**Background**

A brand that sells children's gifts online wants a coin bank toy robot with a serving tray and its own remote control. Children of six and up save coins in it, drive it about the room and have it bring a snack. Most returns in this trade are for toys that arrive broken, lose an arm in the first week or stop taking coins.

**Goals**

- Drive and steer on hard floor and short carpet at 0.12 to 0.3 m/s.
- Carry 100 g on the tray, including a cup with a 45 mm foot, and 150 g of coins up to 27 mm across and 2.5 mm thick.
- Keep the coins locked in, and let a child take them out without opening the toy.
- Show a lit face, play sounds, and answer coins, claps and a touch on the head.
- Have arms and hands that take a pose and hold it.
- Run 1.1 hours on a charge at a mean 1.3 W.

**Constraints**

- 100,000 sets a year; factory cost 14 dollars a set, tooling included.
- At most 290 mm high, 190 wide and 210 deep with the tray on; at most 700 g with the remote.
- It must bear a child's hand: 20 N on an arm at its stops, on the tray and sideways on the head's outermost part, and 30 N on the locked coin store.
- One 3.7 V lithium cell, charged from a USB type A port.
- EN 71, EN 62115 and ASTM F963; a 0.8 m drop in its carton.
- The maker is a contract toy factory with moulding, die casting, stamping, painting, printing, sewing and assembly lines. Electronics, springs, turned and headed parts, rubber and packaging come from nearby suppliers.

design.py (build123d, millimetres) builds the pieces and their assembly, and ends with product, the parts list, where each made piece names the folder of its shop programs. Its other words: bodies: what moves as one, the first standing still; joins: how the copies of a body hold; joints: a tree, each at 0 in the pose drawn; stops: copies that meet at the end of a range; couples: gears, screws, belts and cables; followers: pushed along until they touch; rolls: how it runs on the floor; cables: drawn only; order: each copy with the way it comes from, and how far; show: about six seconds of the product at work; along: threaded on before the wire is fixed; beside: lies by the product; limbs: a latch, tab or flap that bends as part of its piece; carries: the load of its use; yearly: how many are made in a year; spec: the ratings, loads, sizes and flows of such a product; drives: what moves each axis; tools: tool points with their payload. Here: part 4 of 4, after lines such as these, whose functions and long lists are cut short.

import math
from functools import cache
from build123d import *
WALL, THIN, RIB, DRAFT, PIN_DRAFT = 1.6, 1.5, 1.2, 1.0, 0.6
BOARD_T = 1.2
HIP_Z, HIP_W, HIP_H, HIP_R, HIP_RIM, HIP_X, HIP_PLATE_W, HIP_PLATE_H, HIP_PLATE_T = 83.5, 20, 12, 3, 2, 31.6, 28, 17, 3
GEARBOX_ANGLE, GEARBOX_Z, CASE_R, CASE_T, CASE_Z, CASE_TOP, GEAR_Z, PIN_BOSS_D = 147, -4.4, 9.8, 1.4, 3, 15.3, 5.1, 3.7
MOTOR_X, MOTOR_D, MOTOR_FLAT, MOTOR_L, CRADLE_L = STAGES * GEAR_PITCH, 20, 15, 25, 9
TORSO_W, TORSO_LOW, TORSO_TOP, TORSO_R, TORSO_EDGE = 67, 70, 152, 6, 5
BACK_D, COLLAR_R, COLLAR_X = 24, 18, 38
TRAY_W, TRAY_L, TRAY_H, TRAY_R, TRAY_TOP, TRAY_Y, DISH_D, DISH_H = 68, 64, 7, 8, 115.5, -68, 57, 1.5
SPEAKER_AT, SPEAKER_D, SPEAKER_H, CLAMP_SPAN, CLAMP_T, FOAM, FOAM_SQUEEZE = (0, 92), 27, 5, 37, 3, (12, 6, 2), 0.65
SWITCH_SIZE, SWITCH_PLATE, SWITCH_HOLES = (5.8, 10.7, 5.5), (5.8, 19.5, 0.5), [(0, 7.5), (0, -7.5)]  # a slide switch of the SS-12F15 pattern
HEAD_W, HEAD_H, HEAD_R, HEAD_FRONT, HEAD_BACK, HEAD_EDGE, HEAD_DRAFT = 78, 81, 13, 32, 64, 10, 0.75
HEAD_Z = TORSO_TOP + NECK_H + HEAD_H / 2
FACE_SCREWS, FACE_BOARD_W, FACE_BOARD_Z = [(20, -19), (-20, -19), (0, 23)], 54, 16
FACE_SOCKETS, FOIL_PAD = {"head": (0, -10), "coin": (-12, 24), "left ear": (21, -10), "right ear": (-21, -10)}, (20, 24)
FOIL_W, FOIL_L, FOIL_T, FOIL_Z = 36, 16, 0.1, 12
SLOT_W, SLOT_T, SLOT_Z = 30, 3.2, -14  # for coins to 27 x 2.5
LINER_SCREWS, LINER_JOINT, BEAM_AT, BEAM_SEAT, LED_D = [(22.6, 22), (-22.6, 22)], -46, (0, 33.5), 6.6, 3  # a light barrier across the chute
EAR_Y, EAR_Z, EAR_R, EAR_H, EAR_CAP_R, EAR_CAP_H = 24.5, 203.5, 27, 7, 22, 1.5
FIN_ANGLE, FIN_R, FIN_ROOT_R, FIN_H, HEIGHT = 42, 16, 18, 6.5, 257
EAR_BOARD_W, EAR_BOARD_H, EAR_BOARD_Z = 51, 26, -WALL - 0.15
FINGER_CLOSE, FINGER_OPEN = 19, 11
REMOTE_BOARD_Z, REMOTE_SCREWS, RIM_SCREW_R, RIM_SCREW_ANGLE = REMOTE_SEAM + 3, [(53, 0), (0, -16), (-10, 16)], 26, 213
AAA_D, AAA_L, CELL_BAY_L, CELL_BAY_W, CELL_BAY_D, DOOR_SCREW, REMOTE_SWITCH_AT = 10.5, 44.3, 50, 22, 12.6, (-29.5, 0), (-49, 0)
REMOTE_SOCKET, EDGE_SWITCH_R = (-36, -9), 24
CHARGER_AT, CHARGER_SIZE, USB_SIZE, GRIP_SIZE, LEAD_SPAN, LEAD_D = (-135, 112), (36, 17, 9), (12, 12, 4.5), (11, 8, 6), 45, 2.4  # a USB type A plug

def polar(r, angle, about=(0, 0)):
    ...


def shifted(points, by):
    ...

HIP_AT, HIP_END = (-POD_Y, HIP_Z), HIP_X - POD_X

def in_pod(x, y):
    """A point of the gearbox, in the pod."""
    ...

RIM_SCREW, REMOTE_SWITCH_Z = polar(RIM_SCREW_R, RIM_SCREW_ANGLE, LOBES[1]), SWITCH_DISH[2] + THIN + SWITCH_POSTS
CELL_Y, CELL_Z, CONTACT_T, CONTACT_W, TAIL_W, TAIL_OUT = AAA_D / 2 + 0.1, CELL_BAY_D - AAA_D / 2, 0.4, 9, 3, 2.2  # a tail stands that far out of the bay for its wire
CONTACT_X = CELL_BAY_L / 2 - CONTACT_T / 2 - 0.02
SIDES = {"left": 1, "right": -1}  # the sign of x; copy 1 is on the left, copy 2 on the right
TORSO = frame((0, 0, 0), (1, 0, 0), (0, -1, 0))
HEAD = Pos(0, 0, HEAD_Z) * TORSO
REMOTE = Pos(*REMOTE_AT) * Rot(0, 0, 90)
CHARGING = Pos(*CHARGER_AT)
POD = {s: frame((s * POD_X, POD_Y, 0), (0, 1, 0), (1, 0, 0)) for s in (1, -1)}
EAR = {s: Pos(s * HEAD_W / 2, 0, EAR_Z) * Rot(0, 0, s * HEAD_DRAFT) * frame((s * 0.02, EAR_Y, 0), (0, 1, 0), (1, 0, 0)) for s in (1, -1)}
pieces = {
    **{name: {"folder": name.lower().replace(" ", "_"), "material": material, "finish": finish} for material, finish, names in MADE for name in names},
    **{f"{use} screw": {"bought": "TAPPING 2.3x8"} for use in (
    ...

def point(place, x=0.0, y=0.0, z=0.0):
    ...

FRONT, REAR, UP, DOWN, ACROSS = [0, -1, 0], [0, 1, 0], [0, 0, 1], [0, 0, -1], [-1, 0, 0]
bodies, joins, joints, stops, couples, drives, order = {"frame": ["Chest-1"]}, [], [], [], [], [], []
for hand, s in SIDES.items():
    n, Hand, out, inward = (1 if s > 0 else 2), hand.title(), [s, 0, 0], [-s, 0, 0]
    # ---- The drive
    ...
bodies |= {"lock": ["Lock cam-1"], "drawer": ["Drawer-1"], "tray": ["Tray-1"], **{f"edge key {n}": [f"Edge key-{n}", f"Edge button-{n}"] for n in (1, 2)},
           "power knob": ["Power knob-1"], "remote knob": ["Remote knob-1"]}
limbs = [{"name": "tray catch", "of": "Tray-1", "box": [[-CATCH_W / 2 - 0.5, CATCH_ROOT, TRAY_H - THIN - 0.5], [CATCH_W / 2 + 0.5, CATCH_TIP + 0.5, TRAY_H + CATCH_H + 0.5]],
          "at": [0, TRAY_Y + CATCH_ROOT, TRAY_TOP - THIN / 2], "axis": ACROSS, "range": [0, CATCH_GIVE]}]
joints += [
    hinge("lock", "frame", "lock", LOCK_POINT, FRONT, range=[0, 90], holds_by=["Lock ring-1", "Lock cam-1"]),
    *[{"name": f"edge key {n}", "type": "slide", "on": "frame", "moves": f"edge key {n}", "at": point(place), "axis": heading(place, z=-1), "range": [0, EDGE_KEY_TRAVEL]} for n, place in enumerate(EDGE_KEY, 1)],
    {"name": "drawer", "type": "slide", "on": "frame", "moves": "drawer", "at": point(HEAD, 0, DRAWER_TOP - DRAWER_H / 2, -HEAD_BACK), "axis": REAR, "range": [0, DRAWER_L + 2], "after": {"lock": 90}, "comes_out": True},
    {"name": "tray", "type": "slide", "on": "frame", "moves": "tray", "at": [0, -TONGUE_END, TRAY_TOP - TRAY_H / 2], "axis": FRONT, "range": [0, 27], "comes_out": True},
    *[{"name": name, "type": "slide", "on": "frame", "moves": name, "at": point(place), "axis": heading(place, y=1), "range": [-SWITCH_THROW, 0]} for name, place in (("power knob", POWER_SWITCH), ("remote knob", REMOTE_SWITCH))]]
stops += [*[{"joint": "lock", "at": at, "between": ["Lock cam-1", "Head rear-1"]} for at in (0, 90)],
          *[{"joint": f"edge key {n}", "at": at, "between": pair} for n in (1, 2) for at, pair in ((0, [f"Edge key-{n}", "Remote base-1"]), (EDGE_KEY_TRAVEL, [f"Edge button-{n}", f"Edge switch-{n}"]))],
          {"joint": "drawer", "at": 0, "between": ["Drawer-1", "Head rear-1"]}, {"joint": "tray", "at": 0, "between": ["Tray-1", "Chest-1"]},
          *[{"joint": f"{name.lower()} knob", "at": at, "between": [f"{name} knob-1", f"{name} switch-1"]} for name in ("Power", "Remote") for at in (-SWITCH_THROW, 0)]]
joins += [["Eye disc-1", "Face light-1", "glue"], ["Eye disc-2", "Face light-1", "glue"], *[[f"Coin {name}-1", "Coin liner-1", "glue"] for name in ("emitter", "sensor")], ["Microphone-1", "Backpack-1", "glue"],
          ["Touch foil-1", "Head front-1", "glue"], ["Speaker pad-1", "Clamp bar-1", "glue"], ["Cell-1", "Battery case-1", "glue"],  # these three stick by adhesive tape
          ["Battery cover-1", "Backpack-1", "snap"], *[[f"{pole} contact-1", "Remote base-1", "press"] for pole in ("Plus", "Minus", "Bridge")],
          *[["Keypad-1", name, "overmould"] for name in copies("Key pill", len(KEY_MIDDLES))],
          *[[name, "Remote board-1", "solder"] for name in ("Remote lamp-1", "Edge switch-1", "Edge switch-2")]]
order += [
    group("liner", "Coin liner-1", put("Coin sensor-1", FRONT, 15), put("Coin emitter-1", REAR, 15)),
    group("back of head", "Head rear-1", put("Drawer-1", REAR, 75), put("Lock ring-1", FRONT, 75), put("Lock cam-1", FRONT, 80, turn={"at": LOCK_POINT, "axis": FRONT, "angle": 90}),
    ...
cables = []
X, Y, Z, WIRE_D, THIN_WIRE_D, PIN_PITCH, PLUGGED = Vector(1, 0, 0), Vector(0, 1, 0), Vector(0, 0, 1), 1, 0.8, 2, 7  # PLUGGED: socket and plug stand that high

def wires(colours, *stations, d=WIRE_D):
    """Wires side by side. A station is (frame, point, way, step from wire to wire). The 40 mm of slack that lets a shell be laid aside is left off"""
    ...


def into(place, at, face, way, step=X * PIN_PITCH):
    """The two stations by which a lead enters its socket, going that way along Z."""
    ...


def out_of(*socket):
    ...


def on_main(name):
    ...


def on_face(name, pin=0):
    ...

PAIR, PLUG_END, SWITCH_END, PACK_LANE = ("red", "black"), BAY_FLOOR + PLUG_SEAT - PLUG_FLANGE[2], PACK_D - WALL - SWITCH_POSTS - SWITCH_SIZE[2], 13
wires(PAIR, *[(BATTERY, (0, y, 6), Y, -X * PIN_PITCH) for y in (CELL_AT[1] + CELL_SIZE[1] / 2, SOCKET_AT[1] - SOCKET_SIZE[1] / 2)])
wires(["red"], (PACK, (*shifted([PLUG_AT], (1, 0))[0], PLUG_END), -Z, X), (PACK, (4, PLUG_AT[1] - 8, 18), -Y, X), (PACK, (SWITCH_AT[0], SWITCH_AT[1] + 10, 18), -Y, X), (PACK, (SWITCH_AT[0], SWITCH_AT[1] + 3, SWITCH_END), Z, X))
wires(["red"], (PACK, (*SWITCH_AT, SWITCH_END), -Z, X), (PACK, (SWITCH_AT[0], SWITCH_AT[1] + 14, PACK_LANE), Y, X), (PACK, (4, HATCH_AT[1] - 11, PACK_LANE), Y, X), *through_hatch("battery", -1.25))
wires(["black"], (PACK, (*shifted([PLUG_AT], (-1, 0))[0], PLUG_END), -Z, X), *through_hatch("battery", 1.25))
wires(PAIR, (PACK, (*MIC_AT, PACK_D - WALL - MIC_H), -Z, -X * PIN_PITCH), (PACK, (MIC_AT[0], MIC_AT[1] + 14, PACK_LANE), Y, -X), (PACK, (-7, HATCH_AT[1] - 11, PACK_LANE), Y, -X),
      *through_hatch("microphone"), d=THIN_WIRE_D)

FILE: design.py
wires(PAIR, (TORSO, (-7, SPEAKER_AT[1] - 7, WALL - BACK_D + 2.5), Z, X * PIN_PITCH), (TORSO, (-8, SPEAKER_AT[1] - 7, -8), Z, X), (TORSO, (-10, SPEAKER_AT[1] + 1.5, 2), Y, X), *into(*on_main("speaker")), d=THIN_WIRE_D)
wires(("red", "black", "green", "yellow", "blue"), *out_of(*on_main("head")), (TORSO, (-5, TORSO_TOP - 7, 3), Y, X), (HEAD, (-2, -34, 3), Y, X), (HEAD, (0, -15, 2.5), Y, X), *into(*on_face("head")), d=THIN_WIRE_D)

wires(PAIR, (HEAD, (*BEAM_AT, SLOT_Z - BEAM_SEAT - 1), -Z, Y * PIN_PITCH), (HEAD, (-10, BEAM_AT[1], SLOT_Z - 15), -X, Y), (HEAD, (-21, 32, SLOT_Z - 6), Z, Y), (HEAD, (-21, 31, SLOT_Z + 6), Z, Y),
      *into(*on_face("coin", -1)), d=THIN_WIRE_D)
wires(("blue", "black"), (HEAD, (*BEAM_AT, SLOT_Z + BEAM_SEAT + 1), Z, X * PIN_PITCH), *into(*on_face("coin", 1)), d=THIN_WIRE_D)
wires(["yellow"], (HEAD, (*FOIL_PAD, FACE_BOARD_Z - BOARD_T), -Z, X), (HEAD, (FOIL_W / 2 - 2, 31, 7), Y, X), (HEAD, (FOIL_W / 2 - 2, HEAD_H / 2 - WALL - 0.2, 7), Y, X), d=THIN_WIRE_D)
for hand, s in SIDES.items():
    socket = on_main(f"{hand} motor")
    wires(PAIR, *out_of(*socket), (TORSO, (socket[1][0] + s, socket[1][1] - 7, 1), -Y, X), (TORSO, (s * 18, HIP_Z + 1, 0), X * s, Y * s), (POD[s], (*HIP_AT, s * (HIP_END - 3)), Z * s, Y * s), (POD[s], (*HIP_AT, s * (HIP_END + 6)), Z * s, Y * s),
          (POD[s], (HIP_AT[0], HIP_Z - 9, -s * 11), -Y, Z), (POD[s], (8, 54, -s * 15), -Y, Z), (POD[s], (*in_pod(MOTOR_X, -MOTOR_FLAT / 2), -s * 19), Vector(*polar(1, GEARBOX_ANGLE + 90)), Z * 3))
    wires(PAIR, *out_of(*on_face(f"{hand} ear")), (HEAD, (s * 28, -7, -3), -Z, Y), (HEAD, (s * 25.5, EAR_Z - HEAD_Z, 3.6 - EAR_Y), -Z, Y * PIN_PITCH),
          *into(EAR[s], (0, 0), s * (EAR_BOARD_Z - BOARD_T), s, Y * PIN_PITCH), d=THIN_WIRE_D)
TAIL, TAIL_TOP, SWITCH_TOP = -CONTACT_X, CELL_BAY_D + THIN + TAIL_OUT - 0.7, REMOTE_SWITCH_Z + SWITCH_SIZE[2] + THIN_WIRE_D / 2
PLUS_PIN, MINUS_PIN = shifted([(0.75, 0), (-0.75, 0)], REMOTE_SOCKET)
wires(["red"], *[(REMOTE, (x, -CELL_Y, TAIL_TOP), -X, X) for x in (TAIL, TAIL - 3)], *[(REMOTE, (REMOTE_SWITCH_AT[0] + x, -3, SWITCH_TOP), -X, X) for x in (4, 0)], d=THIN_WIRE_D)
wires(["red"], *[(REMOTE, (REMOTE_SWITCH_AT[0] + x, 0, SWITCH_TOP), X, X) for x in (0, 9)], (REMOTE, (PLUS_PIN[0], -0.5, 9.4), -Z, X), (REMOTE, (PLUS_PIN[0], -5, 6), -Y, X), *into(REMOTE, PLUS_PIN, REMOTE_BOARD_Z, 1), d=THIN_WIRE_D)
wires(["black"], *[(REMOTE, (x, CELL_Y, TAIL_TOP), -X, X) for x in (TAIL, TAIL - 3)], (REMOTE, (MINUS_PIN[0], 1, 9), -Y, X), (REMOTE, (MINUS_PIN[0], -5, 6), -Y, X), *into(REMOTE, MINUS_PIN, REMOTE_BOARD_Z, 1), d=THIN_WIRE_D)
wires(["black"], (CHARGING, (0, 0, CHARGER_SIZE[2] / 2), X, X), (CHARGING, (LEAD_SPAN / 2 - 3, 10, LEAD_D / 2), X, X), (CHARGING, (LEAD_SPAN - 6, 0, GRIP_SIZE[2] / 2), X, X), d=LEAD_D)

product = {
    "name": "Coin bank toy robot",
    "yearly": 100000,
    "pieces": pieces, "bodies": bodies, "joins": joins, "joints": joints, "limbs": limbs, "stops": stops, "couples": couples, "drives": drives, "cables": cables, "order": order,
    "followers": [{"joint": "tray catch", "between": ["Tray-1", "Chest-1"], "toward": -1}],
    "rolls": {"along": FRONT, "wheels": [["left wheel", "Tyre-1"], ["right wheel", "Tyre-2"], ["left idler", "Idler-1"], ["right idler", "Idler-2"]]},
    "tools": [{"on": "Tray-1", "at": [0, TRAY_Y, TRAY_TOP], "payload_kg": 0.1}],
    "carries": [{"on": ["Tray-1"], "newtons": 1}, {"on": ["Drawer-1"], "newtons": 1.5}],
    "beside": ["Key-1", "Remote base-1", "Charger-1", "Charging plug-1"],
    "show": [
        {"light": True, "seconds": 0.3},
        {"move": {"roll": 120}, "seconds": 1.2},
        {"move": {"left shoulder": 75, "right shoulder": 65}, "seconds": 1},
        {"move": {"left elbow": -50, "right elbow": -50, **{f"{hand} {level} finger": -up * FINGER_CLOSE for hand in SIDES for level, up in (("upper", 1), ("lower", -1))}}, "seconds": 0.8},
        {"move": {"lock": 90, "left elbow": 0, "right elbow": 0}, "seconds": 0.6},
        {"move": {"drawer": 40, **{f"{hand} {level} finger": 0 for hand in SIDES for level in ("upper", "lower")}}, "seconds": 0.7},
        {"move": {"drawer": 0, "left shoulder": 0, "right shoulder": 0}, "seconds": 0.8},
        {"move": {"lock": 0, "roll": 0}, "seconds": 1.1}],
    "spec": {"size": [None, None, HEIGHT], "grams": 570, "volts": 3.7, "watts": 1.3, "run_hours": 1.1,
             "loads": [{"joint": f"right {name}", "newtons": 20} for name in ("shoulder", "elbow")]  # a child's hand against the stops (the left arm is the image), on the tray, at the locked drawer and at an ear
             + [{"on": "Tray-1", "newtons": 20, "way": DOWN, "at": [0, TRAY_Y, TRAY_TOP]}, {"on": "Drawer-1", "newtons": 30, "way": REAR},
                {"on": "Right ear-1", "newtons": 20, "way": ACROSS, "at": point(EAR[-1], *polar(2 * EAR_R, FIN_ANGLE), THIN - FIN_H)}]},
}
